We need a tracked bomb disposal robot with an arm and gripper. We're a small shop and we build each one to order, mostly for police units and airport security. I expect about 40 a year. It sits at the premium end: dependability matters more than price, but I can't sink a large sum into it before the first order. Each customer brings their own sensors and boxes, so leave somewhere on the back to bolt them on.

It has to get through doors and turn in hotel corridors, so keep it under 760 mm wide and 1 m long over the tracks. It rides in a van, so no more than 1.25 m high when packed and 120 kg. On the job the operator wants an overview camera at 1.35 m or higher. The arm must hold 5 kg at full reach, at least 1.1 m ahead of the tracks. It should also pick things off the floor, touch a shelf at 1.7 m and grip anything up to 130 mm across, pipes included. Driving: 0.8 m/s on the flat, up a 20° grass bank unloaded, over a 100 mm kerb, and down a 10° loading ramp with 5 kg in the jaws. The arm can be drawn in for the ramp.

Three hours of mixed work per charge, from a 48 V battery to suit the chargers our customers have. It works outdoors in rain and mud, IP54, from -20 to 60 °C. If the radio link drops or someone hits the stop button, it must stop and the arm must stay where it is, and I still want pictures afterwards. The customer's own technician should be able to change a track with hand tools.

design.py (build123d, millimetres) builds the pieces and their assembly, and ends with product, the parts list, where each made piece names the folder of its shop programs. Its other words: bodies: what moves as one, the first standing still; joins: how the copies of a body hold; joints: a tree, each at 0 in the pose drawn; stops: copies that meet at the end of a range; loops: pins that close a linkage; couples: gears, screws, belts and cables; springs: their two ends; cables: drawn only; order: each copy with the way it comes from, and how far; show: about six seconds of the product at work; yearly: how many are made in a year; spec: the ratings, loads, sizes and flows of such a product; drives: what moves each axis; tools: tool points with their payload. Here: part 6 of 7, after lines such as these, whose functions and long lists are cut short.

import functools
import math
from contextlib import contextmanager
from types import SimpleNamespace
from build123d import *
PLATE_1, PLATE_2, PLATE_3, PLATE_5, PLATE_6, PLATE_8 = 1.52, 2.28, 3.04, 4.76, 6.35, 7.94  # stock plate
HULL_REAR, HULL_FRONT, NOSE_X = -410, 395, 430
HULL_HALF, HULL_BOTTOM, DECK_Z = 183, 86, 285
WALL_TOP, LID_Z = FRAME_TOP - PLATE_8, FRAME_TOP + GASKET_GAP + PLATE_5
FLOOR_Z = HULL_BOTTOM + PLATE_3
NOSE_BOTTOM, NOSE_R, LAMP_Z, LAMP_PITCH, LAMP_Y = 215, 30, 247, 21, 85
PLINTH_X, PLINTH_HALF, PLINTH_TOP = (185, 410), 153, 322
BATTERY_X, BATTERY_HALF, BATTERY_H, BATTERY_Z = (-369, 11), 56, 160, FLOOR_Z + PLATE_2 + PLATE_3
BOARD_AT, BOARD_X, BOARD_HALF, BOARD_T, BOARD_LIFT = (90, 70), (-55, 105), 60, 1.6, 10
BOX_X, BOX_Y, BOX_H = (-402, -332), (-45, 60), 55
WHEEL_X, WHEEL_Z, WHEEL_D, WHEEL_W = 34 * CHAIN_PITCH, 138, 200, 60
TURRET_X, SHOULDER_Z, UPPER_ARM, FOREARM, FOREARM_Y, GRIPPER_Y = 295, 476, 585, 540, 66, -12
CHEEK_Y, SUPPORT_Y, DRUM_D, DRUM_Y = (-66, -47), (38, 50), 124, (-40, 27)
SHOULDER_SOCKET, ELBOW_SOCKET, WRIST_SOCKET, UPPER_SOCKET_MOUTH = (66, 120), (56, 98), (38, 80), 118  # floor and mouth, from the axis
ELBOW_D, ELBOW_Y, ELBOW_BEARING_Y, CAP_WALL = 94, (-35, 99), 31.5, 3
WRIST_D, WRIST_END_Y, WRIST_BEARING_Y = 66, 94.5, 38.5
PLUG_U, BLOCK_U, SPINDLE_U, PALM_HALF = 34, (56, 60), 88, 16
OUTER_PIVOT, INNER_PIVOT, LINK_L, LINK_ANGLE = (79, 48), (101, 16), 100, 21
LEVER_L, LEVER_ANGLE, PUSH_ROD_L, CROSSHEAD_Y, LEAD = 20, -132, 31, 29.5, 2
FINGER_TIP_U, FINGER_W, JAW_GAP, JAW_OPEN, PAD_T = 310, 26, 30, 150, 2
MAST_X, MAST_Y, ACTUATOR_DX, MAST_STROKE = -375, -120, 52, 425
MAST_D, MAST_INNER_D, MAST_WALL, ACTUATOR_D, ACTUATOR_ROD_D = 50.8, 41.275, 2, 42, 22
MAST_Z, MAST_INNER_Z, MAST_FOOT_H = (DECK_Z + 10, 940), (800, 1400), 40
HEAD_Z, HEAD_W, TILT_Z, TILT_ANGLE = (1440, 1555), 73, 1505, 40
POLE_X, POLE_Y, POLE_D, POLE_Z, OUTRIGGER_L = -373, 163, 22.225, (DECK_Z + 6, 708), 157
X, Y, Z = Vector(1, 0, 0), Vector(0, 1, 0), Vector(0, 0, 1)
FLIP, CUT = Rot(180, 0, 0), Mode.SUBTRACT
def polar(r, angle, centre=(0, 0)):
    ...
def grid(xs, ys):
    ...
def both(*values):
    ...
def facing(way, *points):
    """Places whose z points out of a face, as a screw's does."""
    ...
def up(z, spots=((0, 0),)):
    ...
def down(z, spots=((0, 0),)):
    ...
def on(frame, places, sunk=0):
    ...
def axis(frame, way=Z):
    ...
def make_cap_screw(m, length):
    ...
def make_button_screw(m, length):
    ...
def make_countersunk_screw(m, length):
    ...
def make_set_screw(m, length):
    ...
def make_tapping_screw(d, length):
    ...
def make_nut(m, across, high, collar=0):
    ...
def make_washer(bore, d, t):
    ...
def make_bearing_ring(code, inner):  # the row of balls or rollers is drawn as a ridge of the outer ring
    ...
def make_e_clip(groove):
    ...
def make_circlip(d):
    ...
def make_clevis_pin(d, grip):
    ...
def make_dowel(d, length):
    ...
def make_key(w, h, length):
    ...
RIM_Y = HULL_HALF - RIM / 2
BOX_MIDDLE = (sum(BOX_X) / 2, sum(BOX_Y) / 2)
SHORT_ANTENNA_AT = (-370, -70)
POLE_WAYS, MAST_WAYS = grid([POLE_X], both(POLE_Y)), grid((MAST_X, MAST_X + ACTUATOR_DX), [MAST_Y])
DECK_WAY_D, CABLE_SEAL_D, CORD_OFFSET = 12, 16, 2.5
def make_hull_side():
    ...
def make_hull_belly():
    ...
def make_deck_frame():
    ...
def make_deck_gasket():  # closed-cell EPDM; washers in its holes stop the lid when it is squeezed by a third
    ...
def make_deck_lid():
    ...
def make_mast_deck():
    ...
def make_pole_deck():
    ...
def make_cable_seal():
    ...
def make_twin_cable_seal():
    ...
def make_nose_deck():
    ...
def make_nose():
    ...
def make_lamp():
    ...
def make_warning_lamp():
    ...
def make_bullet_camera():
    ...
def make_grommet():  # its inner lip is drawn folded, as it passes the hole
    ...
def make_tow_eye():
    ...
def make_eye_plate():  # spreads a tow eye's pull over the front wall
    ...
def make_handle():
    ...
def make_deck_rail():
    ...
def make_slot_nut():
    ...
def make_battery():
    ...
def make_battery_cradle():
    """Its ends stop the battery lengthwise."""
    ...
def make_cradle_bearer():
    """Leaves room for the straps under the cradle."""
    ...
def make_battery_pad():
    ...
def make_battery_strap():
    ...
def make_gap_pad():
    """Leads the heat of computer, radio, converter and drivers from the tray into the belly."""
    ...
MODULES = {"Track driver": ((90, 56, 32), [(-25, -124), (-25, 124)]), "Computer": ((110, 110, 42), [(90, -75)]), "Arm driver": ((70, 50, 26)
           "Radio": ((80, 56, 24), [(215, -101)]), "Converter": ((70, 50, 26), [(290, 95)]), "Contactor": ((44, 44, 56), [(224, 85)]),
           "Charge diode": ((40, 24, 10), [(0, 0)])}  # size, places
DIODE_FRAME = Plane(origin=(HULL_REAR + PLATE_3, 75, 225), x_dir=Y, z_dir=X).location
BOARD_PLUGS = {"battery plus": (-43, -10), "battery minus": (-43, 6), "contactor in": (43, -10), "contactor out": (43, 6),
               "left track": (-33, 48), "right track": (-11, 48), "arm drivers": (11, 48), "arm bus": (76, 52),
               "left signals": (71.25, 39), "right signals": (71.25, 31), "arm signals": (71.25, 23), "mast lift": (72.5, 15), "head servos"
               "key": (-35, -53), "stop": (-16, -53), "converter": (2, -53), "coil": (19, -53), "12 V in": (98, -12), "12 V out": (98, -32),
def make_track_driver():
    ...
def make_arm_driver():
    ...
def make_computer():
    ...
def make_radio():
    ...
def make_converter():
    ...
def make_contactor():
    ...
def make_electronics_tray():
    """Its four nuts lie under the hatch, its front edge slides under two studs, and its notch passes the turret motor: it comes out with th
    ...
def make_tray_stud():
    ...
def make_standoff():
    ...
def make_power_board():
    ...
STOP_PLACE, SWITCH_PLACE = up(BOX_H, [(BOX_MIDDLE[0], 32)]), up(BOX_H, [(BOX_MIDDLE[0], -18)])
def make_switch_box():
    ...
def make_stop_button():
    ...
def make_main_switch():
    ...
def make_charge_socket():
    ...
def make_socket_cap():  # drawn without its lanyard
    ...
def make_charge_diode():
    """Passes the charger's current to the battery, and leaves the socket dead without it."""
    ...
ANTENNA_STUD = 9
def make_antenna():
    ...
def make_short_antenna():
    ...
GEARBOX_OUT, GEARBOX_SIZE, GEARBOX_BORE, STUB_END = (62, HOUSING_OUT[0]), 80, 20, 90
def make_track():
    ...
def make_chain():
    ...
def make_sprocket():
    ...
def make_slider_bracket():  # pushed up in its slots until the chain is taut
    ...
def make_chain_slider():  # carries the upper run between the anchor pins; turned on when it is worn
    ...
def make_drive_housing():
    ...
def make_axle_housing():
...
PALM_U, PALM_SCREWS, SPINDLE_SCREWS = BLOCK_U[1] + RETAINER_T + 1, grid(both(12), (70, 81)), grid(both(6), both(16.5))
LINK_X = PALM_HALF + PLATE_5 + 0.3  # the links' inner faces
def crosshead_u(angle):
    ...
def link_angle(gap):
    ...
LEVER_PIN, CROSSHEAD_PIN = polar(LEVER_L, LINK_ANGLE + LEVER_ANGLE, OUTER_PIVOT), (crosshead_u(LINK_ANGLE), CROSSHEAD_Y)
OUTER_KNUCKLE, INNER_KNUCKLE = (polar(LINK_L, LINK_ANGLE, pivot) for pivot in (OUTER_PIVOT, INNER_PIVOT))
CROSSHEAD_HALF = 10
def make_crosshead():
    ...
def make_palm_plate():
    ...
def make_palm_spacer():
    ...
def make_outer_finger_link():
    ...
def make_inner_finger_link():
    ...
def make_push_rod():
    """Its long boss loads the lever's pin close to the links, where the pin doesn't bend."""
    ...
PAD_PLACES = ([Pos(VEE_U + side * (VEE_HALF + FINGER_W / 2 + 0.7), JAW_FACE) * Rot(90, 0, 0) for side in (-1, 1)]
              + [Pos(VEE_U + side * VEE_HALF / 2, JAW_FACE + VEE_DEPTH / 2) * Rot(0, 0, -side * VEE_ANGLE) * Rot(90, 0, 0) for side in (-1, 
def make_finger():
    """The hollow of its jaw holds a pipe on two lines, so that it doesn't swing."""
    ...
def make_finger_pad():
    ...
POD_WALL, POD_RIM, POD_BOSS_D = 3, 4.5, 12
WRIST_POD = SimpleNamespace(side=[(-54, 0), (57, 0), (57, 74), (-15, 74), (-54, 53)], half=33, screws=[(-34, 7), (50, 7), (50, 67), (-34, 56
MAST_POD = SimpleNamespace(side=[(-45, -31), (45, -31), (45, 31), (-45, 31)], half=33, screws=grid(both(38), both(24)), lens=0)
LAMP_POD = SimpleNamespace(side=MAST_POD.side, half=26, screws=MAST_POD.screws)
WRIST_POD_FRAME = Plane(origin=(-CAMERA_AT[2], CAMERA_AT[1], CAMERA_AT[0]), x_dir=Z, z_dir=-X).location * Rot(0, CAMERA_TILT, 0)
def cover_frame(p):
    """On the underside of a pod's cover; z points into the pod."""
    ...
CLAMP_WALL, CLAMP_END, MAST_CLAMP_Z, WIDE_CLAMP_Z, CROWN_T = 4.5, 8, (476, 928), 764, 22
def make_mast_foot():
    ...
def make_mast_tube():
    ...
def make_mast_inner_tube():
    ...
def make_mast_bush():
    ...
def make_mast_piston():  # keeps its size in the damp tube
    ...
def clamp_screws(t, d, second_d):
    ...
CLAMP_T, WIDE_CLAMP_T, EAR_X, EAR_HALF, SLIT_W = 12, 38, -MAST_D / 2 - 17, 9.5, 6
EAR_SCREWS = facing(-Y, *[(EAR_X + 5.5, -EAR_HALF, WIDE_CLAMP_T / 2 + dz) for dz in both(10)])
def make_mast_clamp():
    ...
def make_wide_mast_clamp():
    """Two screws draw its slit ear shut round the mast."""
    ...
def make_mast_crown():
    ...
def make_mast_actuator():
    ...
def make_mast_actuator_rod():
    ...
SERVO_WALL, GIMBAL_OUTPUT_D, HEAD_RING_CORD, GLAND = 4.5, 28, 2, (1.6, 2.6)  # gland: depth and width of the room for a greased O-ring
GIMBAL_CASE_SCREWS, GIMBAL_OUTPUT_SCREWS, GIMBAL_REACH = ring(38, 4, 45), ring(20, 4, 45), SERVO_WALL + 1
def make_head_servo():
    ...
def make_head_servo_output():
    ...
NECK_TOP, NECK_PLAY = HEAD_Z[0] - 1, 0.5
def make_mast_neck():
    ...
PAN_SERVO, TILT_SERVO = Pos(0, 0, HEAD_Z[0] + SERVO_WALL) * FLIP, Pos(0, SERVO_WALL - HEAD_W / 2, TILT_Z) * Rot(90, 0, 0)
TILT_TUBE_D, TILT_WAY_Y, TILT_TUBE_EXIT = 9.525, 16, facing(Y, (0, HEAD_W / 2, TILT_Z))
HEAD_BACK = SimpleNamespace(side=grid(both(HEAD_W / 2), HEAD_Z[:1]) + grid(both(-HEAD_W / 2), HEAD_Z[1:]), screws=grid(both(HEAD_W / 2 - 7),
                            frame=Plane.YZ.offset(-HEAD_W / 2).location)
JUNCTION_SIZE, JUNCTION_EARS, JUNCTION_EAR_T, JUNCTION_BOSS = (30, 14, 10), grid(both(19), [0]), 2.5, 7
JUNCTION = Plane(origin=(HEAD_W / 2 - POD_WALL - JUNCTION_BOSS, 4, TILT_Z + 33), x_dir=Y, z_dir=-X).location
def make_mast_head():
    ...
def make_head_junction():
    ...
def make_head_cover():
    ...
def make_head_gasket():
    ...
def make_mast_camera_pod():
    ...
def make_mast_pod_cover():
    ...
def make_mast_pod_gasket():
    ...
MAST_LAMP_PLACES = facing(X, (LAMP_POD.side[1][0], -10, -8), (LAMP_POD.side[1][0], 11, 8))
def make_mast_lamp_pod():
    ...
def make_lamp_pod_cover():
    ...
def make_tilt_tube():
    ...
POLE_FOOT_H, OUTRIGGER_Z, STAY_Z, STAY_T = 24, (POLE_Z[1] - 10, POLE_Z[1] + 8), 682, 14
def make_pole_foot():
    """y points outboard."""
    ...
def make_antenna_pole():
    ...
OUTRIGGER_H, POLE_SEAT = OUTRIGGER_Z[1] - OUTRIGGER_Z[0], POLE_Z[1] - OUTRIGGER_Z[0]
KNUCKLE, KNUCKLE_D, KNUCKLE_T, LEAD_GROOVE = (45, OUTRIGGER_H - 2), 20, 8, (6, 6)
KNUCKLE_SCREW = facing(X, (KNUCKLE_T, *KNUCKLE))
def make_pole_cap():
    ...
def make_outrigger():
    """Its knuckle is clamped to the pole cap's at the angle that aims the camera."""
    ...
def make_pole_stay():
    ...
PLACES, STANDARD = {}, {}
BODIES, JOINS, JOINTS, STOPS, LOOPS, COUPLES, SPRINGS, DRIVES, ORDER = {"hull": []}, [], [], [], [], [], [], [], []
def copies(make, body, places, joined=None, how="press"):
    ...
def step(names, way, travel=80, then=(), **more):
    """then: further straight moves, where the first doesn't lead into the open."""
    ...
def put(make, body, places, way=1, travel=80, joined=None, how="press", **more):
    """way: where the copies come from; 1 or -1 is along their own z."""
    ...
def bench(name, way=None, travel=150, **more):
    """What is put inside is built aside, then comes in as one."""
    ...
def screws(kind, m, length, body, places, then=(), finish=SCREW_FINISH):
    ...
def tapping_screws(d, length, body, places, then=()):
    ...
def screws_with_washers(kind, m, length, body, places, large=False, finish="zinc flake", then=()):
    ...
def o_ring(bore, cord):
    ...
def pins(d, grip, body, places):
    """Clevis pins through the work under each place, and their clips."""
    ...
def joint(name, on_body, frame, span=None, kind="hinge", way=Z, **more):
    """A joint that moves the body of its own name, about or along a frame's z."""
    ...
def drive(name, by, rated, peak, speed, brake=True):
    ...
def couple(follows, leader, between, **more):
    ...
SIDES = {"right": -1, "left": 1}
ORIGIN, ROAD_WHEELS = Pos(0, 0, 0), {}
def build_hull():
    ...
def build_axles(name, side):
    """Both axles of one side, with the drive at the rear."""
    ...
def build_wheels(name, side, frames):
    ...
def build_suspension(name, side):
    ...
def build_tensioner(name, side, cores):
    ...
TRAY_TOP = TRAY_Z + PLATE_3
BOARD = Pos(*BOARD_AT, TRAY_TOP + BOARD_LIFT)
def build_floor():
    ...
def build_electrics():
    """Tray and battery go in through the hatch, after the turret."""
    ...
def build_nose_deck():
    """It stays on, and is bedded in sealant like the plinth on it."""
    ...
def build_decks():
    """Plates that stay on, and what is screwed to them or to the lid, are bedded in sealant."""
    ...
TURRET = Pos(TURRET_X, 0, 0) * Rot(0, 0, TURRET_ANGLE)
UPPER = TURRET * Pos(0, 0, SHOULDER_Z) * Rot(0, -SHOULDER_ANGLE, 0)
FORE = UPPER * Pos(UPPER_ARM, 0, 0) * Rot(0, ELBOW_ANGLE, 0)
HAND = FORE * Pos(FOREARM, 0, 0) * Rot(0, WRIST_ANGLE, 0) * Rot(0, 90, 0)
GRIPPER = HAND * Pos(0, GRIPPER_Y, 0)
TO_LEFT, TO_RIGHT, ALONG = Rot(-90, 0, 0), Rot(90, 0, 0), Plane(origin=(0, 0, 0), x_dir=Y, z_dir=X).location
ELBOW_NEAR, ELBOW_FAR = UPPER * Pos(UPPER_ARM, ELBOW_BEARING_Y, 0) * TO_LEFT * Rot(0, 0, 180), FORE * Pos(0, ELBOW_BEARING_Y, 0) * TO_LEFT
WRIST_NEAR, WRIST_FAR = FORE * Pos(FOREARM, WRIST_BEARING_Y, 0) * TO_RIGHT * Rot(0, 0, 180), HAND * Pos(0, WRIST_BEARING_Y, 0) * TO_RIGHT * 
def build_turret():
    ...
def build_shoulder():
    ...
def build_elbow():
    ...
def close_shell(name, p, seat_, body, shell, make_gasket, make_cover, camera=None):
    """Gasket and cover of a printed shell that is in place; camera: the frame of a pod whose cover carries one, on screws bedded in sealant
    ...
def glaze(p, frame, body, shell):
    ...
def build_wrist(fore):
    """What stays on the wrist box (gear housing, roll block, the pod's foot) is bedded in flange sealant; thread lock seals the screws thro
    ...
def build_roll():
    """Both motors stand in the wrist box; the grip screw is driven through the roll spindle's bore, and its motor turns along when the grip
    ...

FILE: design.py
def build_gripper(screw):
    travel = [crosshead_u(link_angle(gap)) - CROSSHEAD_PIN[0] for gap in (0, JAW_OPEN)]
    joint("grip", "roll", GRIPPER * Pos(0, 0, SPINDLE_U), [360 * t / LEAD for t in travel], way=-Z)
    joint("crosshead", "roll", GRIPPER * Pos(0, 0, CROSSHEAD_PIN[0]), travel, "slide")
    nut = put(make_crosshead, "crosshead", GRIPPER * Pos(0, 0, CROSSHEAD_PIN[0]))
    couple("crosshead", "grip", nut + screw, ratio=LEAD / 360)
    flats = {"left": GRIPPER * Plane(origin=(0, 0, 0), x_dir=Z, z_dir=-X).location, "right": GRIPPER * Plane(origin=(0, 0, 0), x_dir=Z, z_dir=X).location}  # x is u, y outward
    rod_angle = math.degrees(math.atan2(CROSSHEAD_PIN[1] - LEVER_PIN[1], CROSSHEAD_PIN[0] - LEVER_PIN[0]))
    for name, flat in flats.items():
        put(make_push_rod, f"{name} push rod", flat * Pos(*LEVER_PIN) * Rot(0, 0, rod_angle), axis(flat, Y))
        pins(6, 2 * CROSSHEAD_HALF + 0.2, "crosshead", on(flat, up(CROSSHEAD_HALF, [CROSSHEAD_PIN])))
    link_z, outside = LINK_X + PLATE_5 / 2, LINK_X + PLATE_5
    for name, flat in flats.items():
        with bench(f"{name} palm", axis(flat), 30):
            put(make_palm_plate, "roll", flat * Pos(0, 0, PALM_HALF))
            for hand, other in flats.items():
                z = link_z if hand == name else -link_z
                put(make_inner_finger_link, f"{hand} inner link", other * Pos(*INNER_PIVOT, z) * Rot(0, 0, LINK_ANGLE), axis(flat))
            pins(6, outside - PALM_HALF + 0.2, "roll", on(flat, down(PALM_HALF, grid(INNER_PIVOT[:1], both(INNER_PIVOT[1])))))
        screws("button", 3, 10, "roll", on(flat, up(PALM_HALF + PLATE_5, [(u, y) for y, u in PALM_SCREWS])))
    for name, flat in flats.items():
        outer, inner, finger, push = (f"{name} {part}" for part in ("outer link", "inner link", "finger", "push rod"))
        joint(outer, "roll", flat * Pos(*OUTER_PIVOT))
        joint(inner, "roll", flat * Pos(*INNER_PIVOT))
        joint(finger, outer, flat * Pos(*OUTER_KNUCKLE))
        joint(push, "crosshead", flat * Pos(*CROSSHEAD_PIN))
        LOOPS.extend({"between": bodies, "at": (flat * Pos(*at)).position, "axis": axis(flat)} for bodies, at in (([push, outer], LEVER_PIN), ([inner, finger], INNER_KNUCKLE)))
        put(make_palm_spacer, "roll", flat * Pos(*OUTER_PIVOT), axis(flat, Y))
        for way in (-1, 1):
            put(make_outer_finger_link, outer, flat * Pos(*OUTER_PIVOT, way * link_z) * Rot(0, 0, LINK_ANGLE), way)
        with bench(finger, axis(flat, X)):
            jaw = put(make_finger, finger, flat)
            put(make_finger_pad, finger, on(flat, PAD_PLACES), joined=jaw, how="glue")
        for body, spots in (("roll", [OUTER_PIVOT]), (outer, [LEVER_PIN]), (finger, [OUTER_KNUCKLE, INNER_KNUCKLE])):
            pins(6, 2 * outside + 0.2, body, on(flat, up(outside, spots)))


MAST = Pos(MAST_X, MAST_Y, 0)
TILT = MAST * Pos(0, 0, TILT_Z) * Rot(0, TILT_ANGLE, 0)


def clamp(z, travel=500):
    put(make_mast_clamp, "hull", MAST * Pos(0, 0, z), travel=travel)
    screws("set", 5, 8, "hull", on(MAST * Pos(0, 0, z), clamp_screws(CLAMP_T, MAST_D, ACTUATOR_D)))


def build_mast():
    joint("mast", "hull", MAST * Pos(0, 0, MAST_Z[1]), [-MAST_STROKE, 0], "slide")
    joint("pan", "mast", MAST * Pos(0, 0, HEAD_Z[0]), [-175, 175])
    joint("tilt", "pan", TILT, [-60 + TILT_ANGLE, 90 + TILT_ANGLE], way=-Y)
    outer = put(make_mast_tube, "hull", MAST * Pos(0, 0, MAST_Z[0]))
    lift = copies(make_mast_actuator, "hull", MAST * Pos(ACTUATOR_DX, 0, 0)) + copies(make_mast_actuator_rod, "mast", MAST * Pos(ACTUATOR_DX, 0, 0))
    step(lift, Z)
    screws("set", 6, 8, "hull", on(MAST, facing(-X, (-MAST_D / 2 - 8, 0, DECK_Z + 26)) + facing(Y, (ACTUATOR_DX, ACTUATOR_D / 2 + 8, DECK_Z + 26))))
    clamp(MAST_CLAMP_Z[0], travel=950)
    for side in SIDES.values():
        pole = Pos(POLE_X, side * POLE_Y, 0) * Rot(0, 0, 90 - 90 * side)
        put(make_pole_foot, "hull", pole * Pos(0, 0, DECK_Z), travel=30, then=[axis(pole, Y) * 60])
        screws("cap", 5, 25, "hull", on(pole, up(DECK_Z + POLE_FOOT_H - 12, grid(both(21), [RIM_Y - POLE_Y]))))
        put(make_antenna_pole, "hull", pole * Pos(0, 0, POLE_Z[0]))
        screws("set", 5, 8, "hull", on(pole, facing(Y, (0, POLE_D / 2 + 8, DECK_Z + 15))))
        if side < 0:
            put(make_pole_stay, "hull", MAST * Pos(0, 0, STAY_Z), travel=740)
            screws("set", 5, 8, "hull", on(pole, facing(Y, (0, POLE_D / 2 + 8, STAY_Z + STAY_T / 2))))
        cap = pole * Pos(0, 0, OUTRIGGER_Z[0])
        put(make_pole_cap, "hull", cap)
        screws("set", 4, 8, "hull", on(cap, facing(-X, (-POLE_D / 2 - 8, 0, POLE_SEAT / 2))))
        arm = put(make_outrigger, "hull", cap, axis(pole, Y))
        screws_with_washers("cap", 5, 16, "hull", on(cap, KNUCKLE_SCREW))
        put(make_bullet_camera, "hull", on(cap, down(0, [(0, OUTRIGGER_L)])), joined=arm, how="glue")
    wide = MAST * Pos(0, 0, WIDE_CLAMP_Z)
    put(make_wide_mast_clamp, "hull", wide, travel=660, joined=outer, how="clamp")
    screws("cap", 4, 20, "hull", on(wide, EAR_SCREWS))
    screws("set", 5, 8, "hull", on(wide, clamp_screws(WIDE_CLAMP_T, MAST_D, ACTUATOR_D)[1:]))
    clamp(MAST_CLAMP_Z[1])
    put(make_antenna, "hull", up(OUTRIGGER_Z[1], grid([POLE_X], both(POLE_Y))))
    with bench("inner mast", Z, 200):
        inner = put(make_mast_inner_tube, "mast", MAST * Pos(0, 0, MAST_INNER_Z[0]))
        put(make_mast_piston, "mast", MAST * Pos(0, 0, MAST_INNER_Z[0]), -1, joined=inner, how="glue")
    put(make_mast_bush, "hull", MAST * Pos(0, 0, MAST_Z[1]), travel=520, joined=outer, how="glue")
    crown = MAST * Pos(0, 0, MAST_INNER_Z[1] - CROWN_T)
    neck_screw, rod_screw = on(crown, clamp_screws(CROWN_T, MAST_INNER_D, ACTUATOR_ROD_D))
    put(make_mast_crown, "mast", crown)
    screws("set", 5, 8, "mast", rod_screw)
    with bench("mast head", Z):
        head = put(make_mast_head, "pan", MAST)
        put(make_head_junction, "pan", MAST * JUNCTION)
        tapping_screws(2.9, 9.5, "pan", on(MAST * JUNCTION, up(JUNCTION_EAR_T, JUNCTION_EARS)))
        put(o_ring(GIMBAL_OUTPUT_D, HEAD_RING_CORD), "pan", on(MAST, [PAN_SERVO, TILT_SERVO], HEAD_RING_CORD / 2 - GLAND[1]), -1, 14, then=[-X * 80])
        put(o_ring(round(TILT_TUBE_D, 1), HEAD_RING_CORD), "pan", on(MAST, TILT_TUBE_EXIT, GLAND[1] - HEAD_RING_CORD / 2), travel=10)
        servos = {}
        for name, still, moving, at, turned in (("pan", "pan", "mast", MAST * PAN_SERVO, ORIGIN), ("tilt", "pan", "tilt", MAST * TILT_SERVO, Rot(0, 0, -TILT_ANGLE))):
            servos[name] = copies(make_head_servo, still, at) + copies(make_head_servo_output, moving, at * turned)
            step(servos[name], -axis(at), GIMBAL_REACH + 8, then=[-X * 80])
            screws("flat", 3, 10, still, on(at, up(SERVO_WALL, GIMBAL_CASE_SCREWS)))
        put(make_mast_neck, "mast", MAST, -1)
        screws("cap", 3, 10, "mast", on(MAST, down(NECK_TOP - 5, GIMBAL_OUTPUT_SCREWS)))
        camera = TILT * Pos(0, -HEAD_W / 2 - 1 - MAST_POD.half, 0) * FLIP
        shell = put(make_mast_camera_pod, "tilt", camera, -Y)  # bedded in sealant on the servo's output, like the neck
        screws("cap", 3, 8, "tilt", on(camera, facing(Y, *[(x, POD_WALL - MAST_POD.half, z) for x, z in GIMBAL_OUTPUT_SCREWS])))
        shaft = put(make_tilt_tube, "tilt", TILT * Pos(0, -HEAD_W / 2 - 1 - POD_WALL, 0) * TO_LEFT, travel=110, joined=shell, how="glue")
        glaze(MAST_POD, camera, "tilt", shell)
        close_shell("mast camera", MAST_POD, camera * cover_frame(MAST_POD), "tilt", shell, make_mast_pod_gasket, make_mast_pod_cover, camera)
        lamps = TILT * Pos(0, HEAD_W / 2 + 1 + LAMP_POD.half, 0)
        shell = put(make_mast_lamp_pod, "tilt", lamps, Y, joined=shaft, how="glue")
        put(make_lamp, "tilt", on(lamps, MAST_LAMP_PLACES), joined=shell, how="glue")
        close_shell("mast lamps", LAMP_POD, lamps * cover_frame(LAMP_POD), "tilt", shell, make_mast_pod_gasket, make_lamp_pod_cover)
        close_shell("head", HEAD_BACK, MAST * HEAD_BACK.frame, "pan", head, make_head_gasket, make_head_cover)
    screws("set", 5, 10, "mast", neck_screw * Pos(0, 0, -NECK_PLAY / 2))
    STOPS.extend({"joint": "mast", "at": at, "between": lift} for at in (0, -MAST_STROKE))
    drive("mast", lift, 300, 400, 30)  # its brake is the self-locking spindle
    for name, unit in servos.items():
        drive(name, unit, 2, 4, 45, brake=False)


build_hull()
for side_name, side_sign in SIDES.items():
    axle_frames = build_axles(side_name, side_sign)
    build_suspension(side_name, side_sign)
    build_tensioner(side_name, side_sign, build_wheels(side_name, side_sign, axle_frames))
build_floor()
build_nose_deck()
build_turret()
build_electrics()
build_decks()
build_shoulder()
build_wrist(build_elbow())
build_gripper(build_roll())
build_mast()


# ---------------------------------------------------------------- cables
# Rails: battery 48 V 25 Ah with its 40 A fuse -> two leads of 6 mm2 (6 mm) -> screw terminals of the power board.
#   Drives, 48 V 40 A, through the contactor (two leads of 6 mm2). Fuses: 25 A to each track driver (2 x 2.5 mm2, 7 mm), 15 A to the two arm drivers (2 x 1.5 mm2, 6 mm),
#   5 A to the arm bus (2 x 0.5 mm2), 2 A to the mast lift, 1 A to the head servos (0.14 mm2). The drivers' current limits keep the sum under 40 A, and under 55 A for 10 s.
#   Controls, 48 V 5 A, through the key switch -> converter -> 12 V 10 A back to the board. Fuses: 5 A to computer and radio, 2 A to the lamps, 1 A to the arm bus.
#   Stop circuit, 12 V 0.5 A from the board's own regulator: stop button, safety relay and the computer's watchdog in series.
#   The relay's first pole charges the drives' capacitors through 22 ohms. Its second gives RUN, which feeds the contactor's coil and each driver's safe torque off and brake input.
#   The computer closes the contactor once the rail is up, and won't start if it finds the rail live with the contactor open. A clamp on the rail takes what the motors feed back.
#   When button or watchdog opens, the drivers lose RUN and their supply, and the spring brakes close; computer and cameras stay on.
# Commands: the computer's CAN pair runs to the board (5 mm, with watchdog, contactor, rail voltage and the wrist camera's video), and on from there with RUN:
#   to each track driver and to the arm drivers (3 mm), to mast lift and head servos (with their 48 V), and into the arm bus. The board and the last driver in the wrist end the line.
# Track motors with brake and encoder: one track driver each (30 A), 3 x 2.5 mm2 and signals, 9 mm.
# Turret motor; shoulder motor and output encoder: one arm driver each (15 A), 6 mm cable; the shoulder's passes the turret's slip ring and bore.
# Arm bus, 4 mm, thin-wall FEP (48 V pair, 12 V, CAN pair, RUN, micro-coax for video): turret bore, shoulder trunnion, upper arm, elbow's wire tube, forearm, wrist's wire tube.
#   It ends on each side of a slip ring at turret, shoulder, elbow and wrist, so that no length of it twists.
#   Its contacts are crimped first, and latched into their keyed housings once they are through.
# Elbow and wrist motors (3 x 0.35 and 3 x 0.25 mm2, with Hall wires), brakes and encoders: the joint driver (10 A) in the tube socket beside each, three leads.
# The drivers' brake outputs hold the 24 V brakes from the 48 V rail by pulse width.
# Roll and grip motors: two joint drivers in the wrist box. Wrist camera and lamp: 12 V, video and CAN (zoom and focus) of the arm bus, looped through the second one's socket.
# Mast camera and lamps; front, rear and outrigger cameras: the computer's video inputs, each with 12 V fused at 1 A. Nose lamps and warning lamp: the board's lamp plug.
#   The mast's cord ends on the head junction, which also takes CAN from the tilt servo; from it one lead runs to the camera (12 V, video, CAN for zoom and focus) and one to the lamps.
# Antennas: the radio's two ports; the short one serves the computer's receiver. Charge socket, 54.6 V 5 A -> charge diode -> the battery's fused charge port, which also feeds its heating mat.
# The two cords inside the mast are coiled for its stroke, and drawn straight
# A cable of several cores is drawn as one strand, without its ties and the heat-shrink sleeve that it wears in each hole through metal

CABLES = []


def run(body, frame, *points):
    return [(body, (frame * Pos(*p)).position) for p in points]


def hull_run(*points):
    return run("hull", ORIGIN, *points)


def cable(d, corners, finish="black rubber"):
    """Lays a cable from corner to corner, with bends of a little over three diameters' radius."""
    ways = [(b[1] - a[1]).normalized() for a, b in zip(corners, corners[1:])]
    through = [[*corners[0], ways[0]]]
    for (body, corner), a, b in zip(corners[1:], ways, ways[1:]):
        reach = 3.1 * d * math.tan(math.radians(a.get_angle(b)) / 2)
        through += [[body, corner - a * reach, a], [body, corner + b * reach, b]] if reach > 0.1 else [[body, corner, a]]
    through.append([*corners[-1], ways[-1]])
    CABLES.append({"d": d, "finish": finish, "through": [p for before, p in zip([None] + through, through) if not before or (p[1] - before[1]).length > 0.3]})


def socket(name, k, end, y=0):
    """The top of a module's rear (end -1) or front (1) socket."""
    (length, _, high), spots = MODULES[name]
    return spots[k][0] + end * (length / 2 - 8), spots[k][1] + y, (FLOOR_Z if name == "Track driver" else TRAY_TOP) + high + 7


def board_plug(name):
    """The heavy leads end in ring lugs on screw terminals."""
    return tuple((BOARD * Pos(*BOARD_PLUGS[name], BOARD_T + 6 * name.startswith(("battery", "contactor")))).position)


def rise(start, z, *spots):
    """Straight up from start, and on through spots (x, y) at height z."""
    return hull_run(start, *[(x, y, z) for x, y in (start[:2], *spots)])


def arch(d, start, z, end, *spots, finish="black rubber"):
    cable(d, rise(start, z, *spots, end[:2]) + hull_run(end), finish)


def wire_power():
    for name, z, y, finish in (("battery plus", 31.5, 7, "red rubber"), ("battery minus", 22.5, -7, "black rubber")):
        cable(6, rise(board_plug(name), BATTERY_Z + BATTERY_H - z, (board_plug(name)[0], y), (BATTERY_X[1] + 10, y)), finish)
    arch(6, board_plug("contactor in"), 200, socket("Contactor", 0, -1, -10), finish="red rubber")
    arch(6, board_plug("contactor out"), 208, socket("Contactor", 0, 1, 10), (155, 102), finish="red rubber")
    arch(3, board_plug("coil"), 190, socket("Contactor", 0, 1, -9), (225, 45))
    arch(7, board_plug("left track"), 175, socket("Track driver", 1, 1, -12))
    arch(7, board_plug("right track"), 205, socket("Track driver", 0, 1), (84, -124))
    arch(3, board_plug("left signals"), 150, socket("Track driver", 1, 1, 14), (140, 138))
    arch(3, board_plug("right signals"), 160, socket("Track driver", 0, 1, -14), (146, 90), (146, -138))
    for k, side in enumerate(SIDES.values()):
        arch(9, socket("Track driver", k, -1), 205, (-135, side * sum(GEARBOX_OUT) / 2, WHEEL_Z + 34))
    arch(6, board_plug("arm drivers"), 228, socket("Arm driver", 0, -1, 10))
    arch(3, board_plug("arm signals"), 150, socket("Arm driver", 0, -1, -10), (178, 88), (178, -30))
    arch(6, socket("Arm driver", 0, 1, 12), 160, socket("Arm driver", 1, -1, 12))
    arch(3, socket("Arm driver", 0, 1, -13), 150, socket("Arm driver", 1, -1, -12))
    cable(6, rise(socket("Arm driver", 1, 1, -10), 190, (312, TURRET_MOTOR_AT[1] + 30)))
    arch(4, board_plug("converter"), 216, socket("Converter", 0, -1, 12), (250, 40))
    arch(5, board_plug("12 V in"), 175, socket("Converter", 0, -1, -12), (245, 56))
    arch(4, board_plug("12 V out"), 182, socket("Computer", 0, 1, 25))
    arch(5, board_plug("computer"), 170, socket("Computer", 0, 1, 41))
    arch(4, socket("Computer", 0, 1, -20), 175, socket("Radio", 0, -1))


def wire_hull():
    over = BATTERY_Z + BATTERY_H + 13  # between battery and lid
    for name, place, y in (("stop", STOP_PLACE[0], 32), ("key", SWITCH_PLACE[0], -18)):
        arch(4, board_plug(name), over, (BOX_MIDDLE[0], y, LID_Z + place.position.Z - 36), (20, y))
    (length, _, high), _ = MODULES["Charge diode"]
    inlet, outlet = ([(x, 0, high + 7), (x, 0, high + 7 + lift)] for x, lift in zip(both(length / 2 - 8), (12, 45)))
    cable(2.5, hull_run((BOX_X[0] + 12, -16, LID_Z + 15), (-381.5, -16, LID_Z + 15), (-381.5, -16, DIODE_FRAME.position.Z)) + run("hull", DIODE_FRAME, *inlet[::-1]))
    cable(2.5, run("hull", DIODE_FRAME, *outlet, (BATTERY_HALF - DIODE_FRAME.position.Y, *outlet[1][1:])))
    cable(3, rise(socket("Computer", 0, -1, 40), over + 4, (0, 8), (-368, 8)) + hull_run((-368, 8, LID_Z + 36), (BOX_X[0] + 20, 8, LID_Z + 36)))
    cable(3, rise(socket("Computer", 0, 1, 10), 197, (280, -30), (365, -30), (365, 0)) + hull_run((365, 0, LAMP_Z), (NOSE_X - 20, 0, LAMP_Z)))
    back, (x, y, z) = NOSE_X - 16, board_plug("lamps")
    for side in SIDES.values():
        ys, zs = [side * (LAMP_Y + k * LAMP_PITCH) for k in range(4)], [LAMP_Z + dz for dz in both(2)]
        cable(3, rise((x, y + 2 * side, z), 166, (230, 42 + 2 * side), (375, 42 + 2 * side), (375, ys[0])) + hull_run((375, ys[0], zs[1]), (back, ys[0], zs[1])))
        for k in range(3):  # from lamp to lamp
            cable(3, hull_run(*[(x, y, zs[k % 2]) for x, y in ((back, ys[k]), (back - 11, ys[k]), (back - 11, ys[k + 1]), (back, ys[k + 1]))]))
    lamp = (TURRET_X + WARNING_LAMP_AT[0], WARNING_LAMP_AT[1])
    cable(2, rise((x - 3, y, z), 240, (232, 0), (232, lamp[1])) + hull_run((232, lamp[1], 295), (*lamp, 295), (*lamp, PLINTH_TOP - 16)))

def wire_masts():
    lead_z = POLE_Z[1] - 6
    for k, side in enumerate(SIDES.values()):
        y, (rear, front), (antenna_x, camera_x) = side * POLE_Y, (POLE_X + dx for dx in both(CORD_OFFSET)), (POLE_X - side * dx for dx in both(LEAD_GROOVE[0] / 2))
        cable(3, rise(socket("Radio", 0, -1, 12 * side), 252, (150, side * 140), (POLE_X + 40, y), (front, y))
              + hull_run((front, y, POLE_Z[1] - 80), (antenna_x, y, POLE_Z[1] - 40), (antenna_x, y, OUTRIGGER_Z[1] - ANTENNA_STUD)))
        cable(3, rise(socket("Computer", 0, -1, -12 + 24 * k), 246, (27, 20 * side - 75), (27, side * 130), (POLE_X + 40, y - side * 6), (rear, y))
              + hull_run((rear, y, POLE_Z[1] - 170), (rear, y - side * 5, POLE_Z[1] - 130), (camera_x, y - side * 5, POLE_Z[1] - 90), (camera_x, y - side * 5, lead_z), (camera_x, y + side * (OUTRIGGER_L - 10), lead_z)))
    arch(2.5, socket("Computer", 0, -1, 22), 262, (*SHORT_ANTENNA_AT, LID_Z - ANTENNA_STUD), (0, SHORT_ANTENNA_AT[1]))
    arch(5, board_plug("mast lift"), 236, (*MAST_WAYS[1], MAST_Z[0]), (195, 60), (110, -100), (-250, -100))
    servo_back, servo_top = SERVO_WALL + 32 - HEAD_W / 2, HEAD_Z[0] + SERVO_WALL + 32
    face_x, face_z = JUNCTION.position.X - JUNCTION_SIZE[2], JUNCTION.position.Z
    for x, lead, head in ((-CORD_OFFSET, rise(socket("Computer", 0, -1, -35), 213, (0, MAST_Y), (MAST_X - CORD_OFFSET, MAST_Y)),
                           [(-CORD_OFFSET, 2, servo_top + 1), (-14, 24, TILT_Z - 8), (-14, 13, face_z), (face_x, 13, face_z)]),
                          (CORD_OFFSET, rise(board_plug("head servos"), 221, (160, 20), (100, -112), (-250, -112), (MAST_X + CORD_OFFSET, MAST_Y)),
                           [(CORD_OFFSET, 2, servo_top - 15), (CORD_OFFSET, 2, servo_top + 11), (4, 21, servo_top + 11), (4, 21, servo_top)])):
        cable(3, lead + run("hull", MAST, (x, 0, MAST_Z[0] + 30)) + run("mast", MAST, (x, 0, MAST_INNER_Z[0]), (x, 0, HEAD_Z[0] - 10)) + run("pan", MAST, *head))
    cable(3, run("pan", MAST, (12, 10, servo_top), (12, 10, TILT_Z - 12), (12, servo_back, TILT_Z - 12)))  # 48 V, CAN and RUN go on to the tilt servo
    cable(1.2, run("pan", MAST, (-4, servo_back, TILT_Z + 16), (-4, 6, TILT_Z + 16), (-4, 3, face_z), (face_x, 3, face_z)))
    for side, end in ((-1, -HEAD_W / 2 - 1 - MAST_POD.half + 17), (1, HEAD_W / 2 + 1 + LAMP_POD.half - 10)):  # each hangs in a loop, for the tilt
        y, under = TILT_WAY_Y - side, face_z - JUNCTION_SIZE[1] / 2
        lead = run("pan", MAST, (22, y, under), (22, y, under - 6), (31, y, TILT_Z), (31, y, TILT_Z - 22)) + run("tilt", TILT, (26, y, -6), (12, y, side), (-1, y, side), (-1, end, side))
        cable(2, lead + (run("tilt", TILT, (15, end, -8), (LAMP_POD.side[1][0] - 16, end, -8)) if side > 0 else []))
    first, second = (place.position + Y * (HEAD_W / 2 + 1 + LAMP_POD.half) + Z * 3 for place in MAST_LAMP_PLACES)
    cable(2, run("tilt", TILT, *[tuple(lamp - X * behind) for lamp, behind in ((first, 16), (first, 23), (second, 23), (second, 16))]))


def wire_joint(body, j, frame, driver, way, middle):
    """Leads of motor, encoder and brake, from the driver's socket through the way into the housing."""
    r, deep, top = (j.brake[0] + j.rear_bore) / 4, j.brake_z - j.brake[1] - 0.5, driver + DRIVER_H + 5
    for side, d, turns, end_r in ((1, j.lead, (45, 90), motor_lead_r(j)), (-1, READER_LEAD, (40, 75, 110, 145, 180), j.reader[1] - 0.3)):
        lead = [(top, 9 * side, middle + 5.5), (top + 12, 9 * side, middle + 5.5), (top + 12, 3.1 * side, way + 1.3), (r - 1, 3.1 * side, way + 1.3)]
        lead += [(*polar(r + 1, side * a), deep + 2) for a in turns[:-1]] + [(*polar(end_r, side * turns[-1]), z) for z in (deep, j.shield + 0.5 if side > 0 else WALL_FRONT - READER_H)]
        cable(d, run(body, frame, *lead))
    cable(1.5, run(body, frame, (top, -3, middle + 4), (top + 6, -3, middle + 4), (top + 6, -0.5, way + 3.8), (j.brake[0] / 2, -0.5, way + 3.8)))


def slack(y):
    """Waves in an arm's tube, which let it be drawn from its socket and unplugged."""
    return [(170 + 45 * k, y, 17 * (-1) ** k) for k in range(6)]


def wire_arm():
    on_axis, top = SHOULDER_Z, DRIVER_H + 5
    motor_z, motor_x = SHOULDER_Z - SHOULDER_MOTOR_AT[1], SHOULDER_MOTOR_AT[0]
    case, rotor_z, back = TURRET_X - CAPSULE_FLATS / 2, TURRET_WAY_Z[0] + CAPSULE_STUB, SHOULDER_SLIP_Y + SLIP_T
    cable(6, rise(socket("Arm driver", 0, 1, -3), 205, (260, 0), (case, 0)))
    cable(6, run("turret", TURRET, (*TURRET_CABLES[6], rotor_z), (*TURRET_CABLES[6], motor_z), (motor_x + 30, 0, motor_z)))
    cable(2, run("turret", TURRET, (0, SUPPORT_END, on_axis + 28), (0, 74, on_axis + 28), (motor_x, 76, on_axis - 10), (motor_x, 76, motor_z), (motor_x, CHEEK_Y[1] + SERVO_L, motor_z)))
    cable(4, rise(board_plug("arm bus"), 224, (255, 122), (255, 0), (case, 0)))
    cable(4, run("turret", TURRET, (*TURRET_CABLES[4], rotor_z), (*TURRET_CABLES[4], 365), (-5, back + 15, 365), (0, back + 15, on_axis), (0, back, on_axis)))
    cable(4, run("shoulder", UPPER, (0, SHOULDER_SLIP_Y - SLIP_STUB, 0), (0, SHOULDER_WAY_Y, 0), (SHOULDER_SOCKET[1], SHOULDER_WAY_Y, 0), *slack(5.5),
                 (UPPER_ARM - 140, 5.5, 0), (UPPER_ARM - ELBOW_SOCKET[0] - top, 5.5, 0)))
    j, way, middle = ELBOW, UPPER_WAY - ELBOW_BEARING_Y, -ELBOW_BEARING_Y
    near, far = ELBOW_NEAR, ELBOW_FAR
    wire_joint("shoulder", j, near, ELBOW_SOCKET[0], way, middle)
    out = FOREARM_Y + FORE_WAY - ELBOW_BEARING_Y
    cable(4, run("shoulder", near, (ELBOW_SOCKET[0] + top, 4.5, middle + 7), (105, 4.5, middle + 7), (105, 0, way - 2.6), (41, 0, way - 2.6), (27, 0, j.end + 4), (-2, 0, j.end + 3), (-2, 0, j.cover_z - SLIP_STUB)))
    cable(4, run("elbow", far, (SLIP_D / 2, 0, out + 2), (ELBOW_SOCKET[1], 0, out))
          + run("elbow", FORE, *slack(FOREARM_Y), (FOREARM - 100, FOREARM_Y - 5.5, 0), (FOREARM - WRIST_SOCKET[0] - top, FOREARM_Y - 5.5, 0)))
    j, way, near = WRIST, WRIST_SOCKET_Z + WRIST_WAY, WRIST_NEAR
    wire_joint("elbow", j, near, WRIST_SOCKET[0], way, WRIST_SOCKET_Z)
    sockets, face, low = [frame.position.Z + 5.5 for frame in HAND_DRIVERS], BOX_INNER_Y[1] - top, j.end + 1.05
    cable(4, run("elbow", near, (WRIST_SOCKET[0] + top, 4.5, WRIST_SOCKET_Z + 8.5), (85, 4.5, WRIST_SOCKET_Z + 8.5), (85, 0, way - 1.3), (27.5, 0, way - 1.8), (17.2, 0, low), (-0.6, 0, low), (-0.6, 0, j.cover_z - SLIP_STUB)))
    rim = WRIST_BEARING_Y - j.cover_z - SLIP_T + 2.2
    cable(4, run("wrist", HAND, (0, rim, -SLIP_D / 2), (2, rim, sockets[1]), (2, face, sockets[1])))
    cable(4, run("wrist", HAND, (9, face, sockets[1]), (9, -16, sockets[1]), (-2, -16, sockets[0]), (-2, face, sockets[0])))
    cable(3.5, run("wrist", HAND, (9, face, sockets[0]), (*ROLL_MOTOR_AT, sockets[0]), (*ROLL_MOTOR_AT, MOTOR_FACE_U - GEAR_MOTOR_L["roll"])))
    cable(3.5, run("wrist", HAND, (-4, face, sockets[1]), (-4, -22, sockets[1]), (*polar(14, 70, GRIP_MOTOR_AT), sockets[1])))
    lead = POD_WAY[0].position
    cable(3, run("wrist", HAND, (-10.5, face, sockets[1]), (-10.5, -14, sockets[1]), (-14, lead.Y, lead.Z), (-BOX_HALF - 35, lead.Y, lead.Z)))
    cable(2, run("wrist", HAND * WRIST_POD_FRAME, (15, 0, WRIST_POD.lens + 17), (15, 0, 60), (WRIST_POD.side[1][0] - 16, 0, 60)))


wire_power()
wire_hull()
wire_masts()
wire_arm()

if __name__ == "__main__":
    assembly = Compound(children=[
        *[at * make_hull_belly() for at in PLACES["Hull belly"]],  # Hull belly
        *[at * make_hull_side() for at in PLACES["Hull side"]],  # Hull side
        *[at * make_cradle_bearer() for at in PLACES["Cradle bearer"]],  # Cradle bearer
        *[at * make_battery_cradle() for at in PLACES["Battery cradle"]],  # Battery cradle
        *[at * make_deck_frame() for at in PLACES["Deck frame"]],  # Deck frame
        *[at * make_tow_eye() for at in PLACES["Tow eye"]],  # Tow eye
        *[at * make_eye_plate() for at in PLACES["Eye plate"]],  # Eye plate
        *[at * make_nut(10, 16, 8.4) for at in PLACES["Nut M10, thread lock"]],  # Nut M10, thread lock
        *[at * make_charge_diode() for at in PLACES["Charge diode"]],  # Charge diode
        *[at * make_cap_screw(3, 6) for at in PLACES["Cap screw M3x6, thread lock"]],  # Cap screw M3x6, thread lock
        *[at * make_grommet() for at in PLACES["Grommet"]],  # Grommet
        *[at * make_nose() for at in PLACES["Nose"]],  # Nose
        *[at * make_lamp() for at in PLACES["Lamp"]],  # Lamp
        *[at * make_bullet_camera() for at in PLACES["Bullet camera"]],  # Bullet camera
        *[at * make_tapping_screw(4.2, 16) for at in PLACES["Tapping screw 4.2x16"]],  # Tapping screw 4.2x16
        *[at * make_drive_housing() for at in PLACES["Drive housing"]],  # Drive housing
        *[at * make_bearing_ring('6205', True) for at in PLACES["Bearing 6205 inner"]],  # Bearing 6205 inner
        *[at * make_bearing_ring('6205', False) for at in PLACES["Bearing 6205 outer"]],  # Bearing 6205 outer
        *[at * make_shaft_seal() for at in PLACES["Shaft seal"]],  # Shaft seal
        *[at * make_drive_shaft() for at in PLACES["Drive shaft"]],  # Drive shaft
        *[at * make_circlip(25) for at in PLACES["Circlip 25"]],  # Circlip 25
        *[at * make_key(8, 7, 50) for at in PLACES["Key 8x7x50"]],  # Key 8x7x50
        *[at * make_key(6, 6, 40) for at in PLACES["Key 6x6x40"]],  # Key 6x6x40
        *[at * make_cap_screw(6, 16) for at in PLACES["Cap screw M6x16, thread lock"]],  # Cap screw M6x16, thread lock
        *[at * make_axle_housing() for at in PLACES["Axle housing"]],  # Axle housing
        *[at * make_front_shaft() for at in PLACES["Front shaft"]],  # Front shaft
        *[at * make_track_motor() for at in PLACES["Track motor"]],  # Track motor
        *[at * make_track_motor_output() for at in PLACES["Track motor output"]],  # Track motor output
        *[at * make_cap_screw(5, 50) for at in PLACES["Cap screw M5x50, thread lock"]],  # Cap screw M5x50, thread lock
        *[at * make_pivot_pin() for at in PLACES["Pivot pin"]],  # Pivot pin
        *[at * make_washer(10.5, 30, 2.5) for at in PLACES["Large washer M10"]],  # Large washer M10
        *[at * make_cap_screw(10, 25) for at in PLACES["Cap screw M10x25, thread lock"]],  # Cap screw M10x25, thread lock
        *[at * make_anchor_pin() for at in PLACES["Anchor pin"]],  # Anchor pin
        *[at * make_washer(8.4, 24, 2) for at in PLACES["Large washer M8"]],  # Large washer M8
        *[at * make_cap_screw(8, 20) for at in PLACES["Cap screw M8x20, thread lock"]],  # Cap screw M8x20, thread lock
        *[at * make_slider_bracket() for at in PLACES["Slider bracket"]],  # Slider bracket
        *[at * make_chain_slider() for at in PLACES["Chain slider"]],  # Chain slider
        *[at * make_washer(6.4, 18, 1.6) for at in PLACES["Large washer M6"]],  # Large washer M6
        *[at * make_cap_screw(6, 25) for at in PLACES["Cap screw M6x25, thread lock"]],  # Cap screw M6x25, thread lock
        *[at * make_washer(6.4, 12, 1.6) for at in PLACES["Washer M6"]],  # Washer M6
        *[at * make_button_screw(6, 16) for at in PLACES["Button screw M6x16, thread lock"]],  # Button screw M6x16, thread lock
        *[at * make_guide_plate() for at in PLACES["Guide plate"]],  # Guide plate
        *[at * make_skid() for at in PLACES["Skid"]],  # Skid
        *[at * make_button_screw(6, 20) for at in PLACES["Button screw M6x20, thread lock"]],  # Button screw M6x20, thread lock
        *[at * make_pivot_sleeve() for at in PLACES["Pivot sleeve"]],  # Pivot sleeve
        *[at * make_bell_crank() for at in PLACES["Bell crank"]],  # Bell crank
        *[at * make_washer(16, 20, 20) for at in PLACES["Bush 16x20x20"]],  # Bush 16x20x20
        *[at * make_road_axle() for at in PLACES["Road axle"]],  # Road axle
        *[at * make_road_wheel() for at in PLACES["Road wheel"]],  # Road wheel
        *[at * make_bearing_ring('6201', True) for at in PLACES["Bearing 6201 inner"]],  # Bearing 6201 inner
        *[at * make_bearing_ring('6201', False) for at in PLACES["Bearing 6201 outer"]],  # Bearing 6201 outer
        *[at * make_e_clip(9) for at in PLACES["E clip 9"]],  # E clip 9
        *[at * make_strut_body() for at in PLACES["Strut body"]],  # Strut body
        *[at * make_strut_rod() for at in PLACES["Strut rod"]],  # Strut rod
        *[at * make_travel_spacer() for at in PLACES["Travel spacer"]],  # Travel spacer
        *[at * make_bump_stop() for at in PLACES["Bump stop"]],  # Bump stop
        *[at * make_strut_spring() for at in PLACES["Strut spring"]],  # Strut spring
        *[at * make_strut_collar() for at in PLACES["Strut collar"]],  # Strut collar
        *[at * make_clevis_pin(8, 20.2) for at in PLACES["Pin 8x20.2"]],  # Pin 8x20.2
        *[at * make_e_clip(6) for at in PLACES["E clip 6"]],  # E clip 6
        *[at * make_front_strut_spring() for at in PLACES["Front strut spring"]],  # Front strut spring
        *[at * make_button_screw(4, 16) for at in PLACES["Button screw M4x16, thread lock"]],  # Button screw M4x16, thread lock
        *[at * make_anchor_sleeve() for at in PLACES["Anchor sleeve"]],  # Anchor sleeve
        *[at * make_side_plate() for at in PLACES["Side plate"]],  # Side plate
        *[at * make_countersunk_screw(8, 25) for at in PLACES["Countersunk screw M8x25, thread lock"]],  # Countersunk screw M8x25, thread lock
        *[at * make_countersunk_screw(6, 20) for at in PLACES["Countersunk screw M6x20, thread lock"]],  # Countersunk screw M6x20, thread lock
        *[at * make_wheel_hub() for at in PLACES["Wheel hub"]],  # Wheel hub
        *[at * make_wheel_core() for at in PLACES["Wheel core"]],  # Wheel core
        *[at * make_inner_wheel_disc() for at in PLACES["Inner wheel disc"]],  # Inner wheel disc
        *[at * make_countersunk_screw(3, 10) for at in PLACES["Countersunk screw M3x10, thread lock"]],  # Countersunk screw M3x10, thread lock
        *[at * make_sprocket() for at in PLACES["Sprocket"]],  # Sprocket
        *[at * make_cap_screw(5, 30) for at in PLACES["Cap screw M5x30, thread lock"]],  # Cap screw M5x30, thread lock
        *[at * make_outer_wheel_disc() for at in PLACES["Outer wheel disc"]],  # Outer wheel disc
        *[at * make_hub_cap() for at in PLACES["Hub cap"]],  # Hub cap
        *[at * make_cap_screw(5, 16) for at in PLACES["Cap screw M5x16, thread lock"]],  # Cap screw M5x16, thread lock
        *[at * make_washer(10.5, 20, 2) for at in PLACES["Washer M10"]],  # Washer M10
        *[at * make_button_screw(10, 20) for at in PLACES["Button screw M10x20, thread lock"]],  # Button screw M10x20, thread lock
        *[at * make_chain() for at in PLACES["Chain"]],  # Chain
        *[at * make_right_post() for at in PLACES["Right post"]],  # Right post
        *[at * make_cap_screw(8, 30) for at in PLACES["Cap screw M8x30, thread lock"]],  # Cap screw M8x30, thread lock
        *[at * make_guide_rod() for at in PLACES["Guide rod"]],  # Guide rod
        *[at * make_washer(17, 30, 3) for at in PLACES["Washer M16"]],  # Washer M16
        *[at * make_nut(16, 24, 8) for at in PLACES["Thin nut M16"]],  # Thin nut M16
        *[at * make_tension_spring() for at in PLACES["Tension spring"]],  # Tension spring
        *[at * make_idler_carrier() for at in PLACES["Idler carrier"]],  # Idler carrier
        *[at * make_guide_sleeve() for at in PLACES["Guide sleeve"]],  # Guide sleeve
        *[at * make_washer(12, 14, 15) for at in PLACES["Bush 12x14x15"]],  # Bush 12x14x15
        *[at * make_idler_axle() for at in PLACES["Idler axle"]],  # Idler axle
        *[at * make_apex_idler() for at in PLACES["Apex idler"]],  # Apex idler
        *[at * make_idler_hub() for at in PLACES["Idler hub"]],  # Idler hub
        *[at * make_cap_screw(4, 30) for at in PLACES["Cap screw M4x30, thread lock"]],  # Cap screw M4x30, thread lock
        *[at * make_bearing_ring('6004', True) for at in PLACES["Bearing 6004 inner"]],  # Bearing 6004 inner
        *[at * make_bearing_ring('6004', False) for at in PLACES["Bearing 6004 outer"]],  # Bearing 6004 outer
        *[at * make_idler_spacer() for at in PLACES["Idler spacer"]],  # Idler spacer
        *[at * make_button_screw(8, 16) for at in PLACES["Button screw M8x16, thread lock"]],  # Button screw M8x16, thread lock
        *[at * make_rod_cap() for at in PLACES["Rod cap"]],  # Rod cap
        *[at * make_cap_screw(6, 20) for at in PLACES["Cap screw M6x20, thread lock"]],  # Cap screw M6x20, thread lock
        *[at * make_track() for at in PLACES["Track"]],  # Track
        *[at * make_left_post() for at in PLACES["Left post"]],  # Left post
        *[at * make_gap_pad() for at in PLACES["Gap pad"]],  # Gap pad
        *[at * make_washer(5.3, 12, 2) for at in PLACES["Tray spacer"]],  # Tray spacer
        *[at * make_tray_stud() for at in PLACES["Tray stud"]],  # Tray stud
        *[at * make_countersunk_screw(4, 12) for at in PLACES["Countersunk screw M4x12, thread lock"]],  # Countersunk screw M4x12, thread lock
        *[at * make_track_driver() for at in PLACES["Track driver"]],  # Track driver
        *[at * make_nose_deck() for at in PLACES["Nose deck"]],  # Nose deck
        *[at * make_handle() for at in PLACES["Handle"]],  # Handle
        *[at * make_countersunk_screw(5, 12) for at in PLACES["Countersunk screw M5x12, thread lock"]],  # Countersunk screw M5x12, thread lock
        *[at * make_button_screw(5, 12) for at in PLACES["Button screw M5x12, thread lock"]],  # Button screw M5x12, thread lock
        *[at * make_turret_plinth() for at in PLACES["Turret plinth"]],  # Turret plinth
        *[at * make_warning_lamp() for at in PLACES["Warning lamp"]],  # Warning lamp
        *[at * make_dowel(8, 20) for at in PLACES["Stop pin"]],  # Stop pin
        *[at * make_turret_seal() for at in PLACES["Turret seal"]],  # Turret seal
        *[at * make_turret_gear_housing() for at in PLACES["Turret gear housing"]],  # Turret gear housing
        *[at * make_turret_gear_output() for at in PLACES["Turret gear output"]],  # Turret gear output
        *[at * make_turret_gear_input() for at in PLACES["Turret gear input"]],  # Turret gear input
        *[at * make_cap_screw(4, 16) for at in PLACES["Cap screw M4x16, thread lock"]],  # Cap screw M4x16, thread lock
        *[at * make_turret_pulley() for at in PLACES["Turret pulley"]],  # Turret pulley
        *[at * make_cap_screw(3, 16) for at in PLACES["Cap screw M3x16, thread lock"]],  # Cap screw M3x16, thread lock
        *[at * make_motor_post() for at in PLACES["Motor post"]],  # Motor post
        *[at * make_servo_motor() for at in PLACES["Servo motor"]],  # Servo motor
        *[at * make_servo_shaft() for at in PLACES["Servo shaft"]],  # Servo shaft
        *[at * make_motor_plate() for at in PLACES["Motor plate"]],  # Motor plate
        *[at * make_motor_pulley() for at in PLACES["Motor pulley"]],  # Motor pulley
        *[at * make_washer(5.3, 10, 1) for at in PLACES["Washer M5"]],  # Washer M5
        *[at * make_cap_screw(5, 60) for at in PLACES["Cap screw M5x60, thread lock"]],  # Cap screw M5x60, thread lock
        *[at * make_turret_belt() for at in PLACES["Turret belt"]],  # Turret belt
        *[at * make_cap_screw(8, 45) for at in PLACES["Cap screw M8x45, thread lock"]],  # Cap screw M8x45, thread lock
        *[at * make_turntable() for at in PLACES["Turntable"]],  # Turntable
        *[at * make_turret_wire_tube() for at in PLACES["Turret wire tube"]],  # Turret wire tube
        *[at * make_turret_cable_seal() for at in PLACES["Turret cable seal"]],  # Turret cable seal
        *[at * make_turret_slip_ring() for at in PLACES["Turret slip ring"]],  # Turret slip ring
        *[at * make_turret_slip_ring_rotor() for at in PLACES["Turret slip ring rotor"]],  # Turret slip ring rotor
        *[at * make_set_screw(4, 8) for at in PLACES["Set screw M4x8, thread lock"]],  # Set screw M4x8, thread lock
        *[at * make_electronics_tray() for at in PLACES["Electronics tray"]],  # Electronics tray
        *[at * make_computer() for at in PLACES["Computer"]],  # Computer
        *[at * make_arm_driver() for at in PLACES["Arm driver"]],  # Arm driver
        *[at * make_radio() for at in PLACES["Radio"]],  # Radio
        *[at * make_converter() for at in PLACES["Converter"]],  # Converter
        *[at * make_contactor() for at in PLACES["Contactor"]],  # Contactor
        *[at * make_standoff() for at in PLACES["Standoff"]],  # Standoff
        *[at * make_power_board() for at in PLACES["Power board"]],  # Power board
        *[at * make_nut(5, 8, 4.7, 1.5) for at in PLACES["Lock nut M5"]],  # Lock nut M5
        *[at * make_button_screw(5, 16) for at in PLACES["Button screw M5x16, thread lock"]],  # Button screw M5x16, thread lock
        *[at * make_battery_pad() for at in PLACES["Battery pad"]],  # Battery pad
        *[at * make_battery() for at in PLACES["Battery"]],  # Battery
        *[at * make_battery_strap() for at in PLACES["Battery strap"]],  # Battery strap
        *[at * make_mast_deck() for at in PLACES["Mast deck"]],  # Mast deck
        *[at * make_pole_deck() for at in PLACES["Pole deck"]],  # Pole deck
        *[at * make_twin_cable_seal() for at in PLACES["Twin cable seal"]],  # Twin cable seal
        *[at * make_cable_seal() for at in PLACES["Cable seal"]],  # Cable seal
        *[at * make_mast_foot() for at in PLACES["Mast foot"]],  # Mast foot
        *[at * make_cap_screw(5, 40) for at in PLACES["Cap screw M5x40, thread lock"]],  # Cap screw M5x40, thread lock
        *[at * make_deck_gasket() for at in PLACES["Deck gasket"]],  # Deck gasket
        *[at * make_deck_lid() for at in PLACES["Deck lid"]],  # Deck lid
        *[at * make_deck_rail() for at in PLACES["Deck rail"]],  # Deck rail
        *[at * make_slot_nut() for at in PLACES["Slot nut"]],  # Slot nut
        *[at * make_button_screw(5, 10) for at in PLACES["Button screw M5x10, thread lock"]],  # Button screw M5x10, thread lock
        *[at * make_switch_box() for at in PLACES["Switch box"]],  # Switch box
        *[at * make_charge_socket() for at in PLACES["Charge socket"]],  # Charge socket
        *[at * make_nut(16, 19, 2.5) for at in PLACES["Panel nut M16"]],  # Panel nut M16
        *[at * make_stop_button() for at in PLACES["Stop button"]],  # Stop button
        *[at * make_nut(22, 25, 3) for at in PLACES["Panel nut M22"]],  # Panel nut M22
        *[at * make_main_switch() for at in PLACES["Main switch"]],  # Main switch
        *[at * make_socket_cap() for at in PLACES["Socket cap"]],  # Socket cap
        *[at * make_short_antenna() for at in PLACES["Short antenna"]],  # Short antenna
        *[at * make_nut(8, 13, 4) for at in PLACES["Thin nut M8"]],  # Thin nut M8
        *[at * make_drive_cheek() for at in PLACES["Drive cheek"]],  # Drive cheek
        *[at * make_bearing_ring('6902', True) for at in PLACES["Bearing 6902 inner"]],  # Bearing 6902 inner
        *[at * make_bearing_ring('6902', False) for at in PLACES["Bearing 6902 outer"]],  # Bearing 6902 outer
        *[at * make_shoulder_spacer() for at in PLACES["Shoulder spacer"]],  # Shoulder spacer
        *[at * make_shoulder_shaft() for at in PLACES["Shoulder shaft"]],  # Shoulder shaft
        *[at * make_key(5, 5, 10) for at in PLACES["Key 5x5x10"]],  # Key 5x5x10
        *[at * make_shoulder_pulley() for at in PLACES["Shoulder pulley"]],  # Shoulder pulley
        *[at * make_button_screw(6, 12) for at in PLACES["Button screw M6x12, thread lock"]],  # Button screw M6x12, thread lock
        *[at * make_shoulder_drum() for at in PLACES["Shoulder drum"]],  # Shoulder drum
        *[at * make_bearing_ring('50x80', True) for at in PLACES["Bearing 50x80 inner"]],  # Bearing 50x80 inner
        *[at * make_bearing_ring('50x80', False) for at in PLACES["Bearing 50x80 outer"]],  # Bearing 50x80 outer
        *[at * make_bearing_retainer() for at in PLACES["Bearing retainer"]],  # Bearing retainer
        *[at * make_shoulder_cup_spacer() for at in PLACES["Shoulder cup spacer"]],  # Shoulder cup spacer
        *[at * make_shoulder_flexspline() for at in PLACES["Shoulder flexspline"]],  # Shoulder flexspline
        *[at * make_washer(2.4, 4, 20) for at in PLACES["Spring pin 4x20"]],  # Spring pin 4x20
        *[at * make_shoulder_circular_spline() for at in PLACES["Shoulder circular spline"]],  # Shoulder circular spline
        *[at * make_shoulder_wave_generator() for at in PLACES["Shoulder wave generator"]],  # Shoulder wave generator
        *[at * make_generator_washer() for at in PLACES["Generator washer"]],  # Generator washer
        *[at * make_countersunk_screw(4, 10) for at in PLACES["Countersunk screw M4x10, thread lock"]],  # Countersunk screw M4x10, thread lock
        *[at * make_shoulder_gear_cover() for at in PLACES["Shoulder gear cover"]],  # Shoulder gear cover
        *[at * make_cap_screw(5, 25) for at in PLACES["Cap screw M5x25, thread lock"]],  # Cap screw M5x25, thread lock
        *[at * make_shoulder_trunnion() for at in PLACES["Shoulder trunnion"]],  # Shoulder trunnion
        *[at * make_cap_screw(3, 10) for at in PLACES["Cap screw M3x10, thread lock"]],  # Cap screw M3x10, thread lock
        *[at * make_cap_screw(5, 20) for at in PLACES["Cap screw M5x20, thread lock"]],  # Cap screw M5x20, thread lock
        *[at * make_shoulder_belt() for at in PLACES["Shoulder belt"]],  # Shoulder belt
        *[at * make_cap_screw(8, 35) for at in PLACES["Cap screw M8x35, thread lock"]],  # Cap screw M8x35, thread lock
        *[at * make_dome_liner() for at in PLACES["Dome liner"]],  # Dome liner
        *[at * make_button_screw(4, 12) for at in PLACES["Button screw M4x12, thread lock"]],  # Button screw M4x12, thread lock
        *[at * make_support_cheek() for at in PLACES["Support cheek"]],  # Support cheek
        *[at * make_bearing_ring('30x42', True) for at in PLACES["Bearing 30x42 inner"]],  # Bearing 30x42 inner
        *[at * make_bearing_ring('30x42', False) for at in PLACES["Bearing 30x42 outer"]],  # Bearing 30x42 outer
        *[at * make_cap_screw(8, 25) for at in PLACES["Cap screw M8x25, thread lock"]],  # Cap screw M8x25, thread lock
        *[at * make_shoulder_encoder_ring() for at in PLACES["Shoulder encoder ring"]],  # Shoulder encoder ring
        *[at * make_shoulder_encoder_reader() for at in PLACES["Shoulder encoder reader"]],  # Shoulder encoder reader
        *[at * make_cap_screw(3, 12) for at in PLACES["Cap screw M3x12, thread lock"]],  # Cap screw M3x12, thread lock
        *[at * make_joint_slip_ring() for at in PLACES["Joint slip ring"]],  # Joint slip ring
        *[at * make_shoulder_slip_ring_rotor() for at in PLACES["Shoulder slip ring rotor"]],  # Shoulder slip ring rotor
        *[at * make_turret_dome() for at in PLACES["Turret dome"]],  # Turret dome
        *[at * make_button_screw(4, 10) for at in PLACES["Button screw M4x10, thread lock"]],  # Button screw M4x10, thread lock
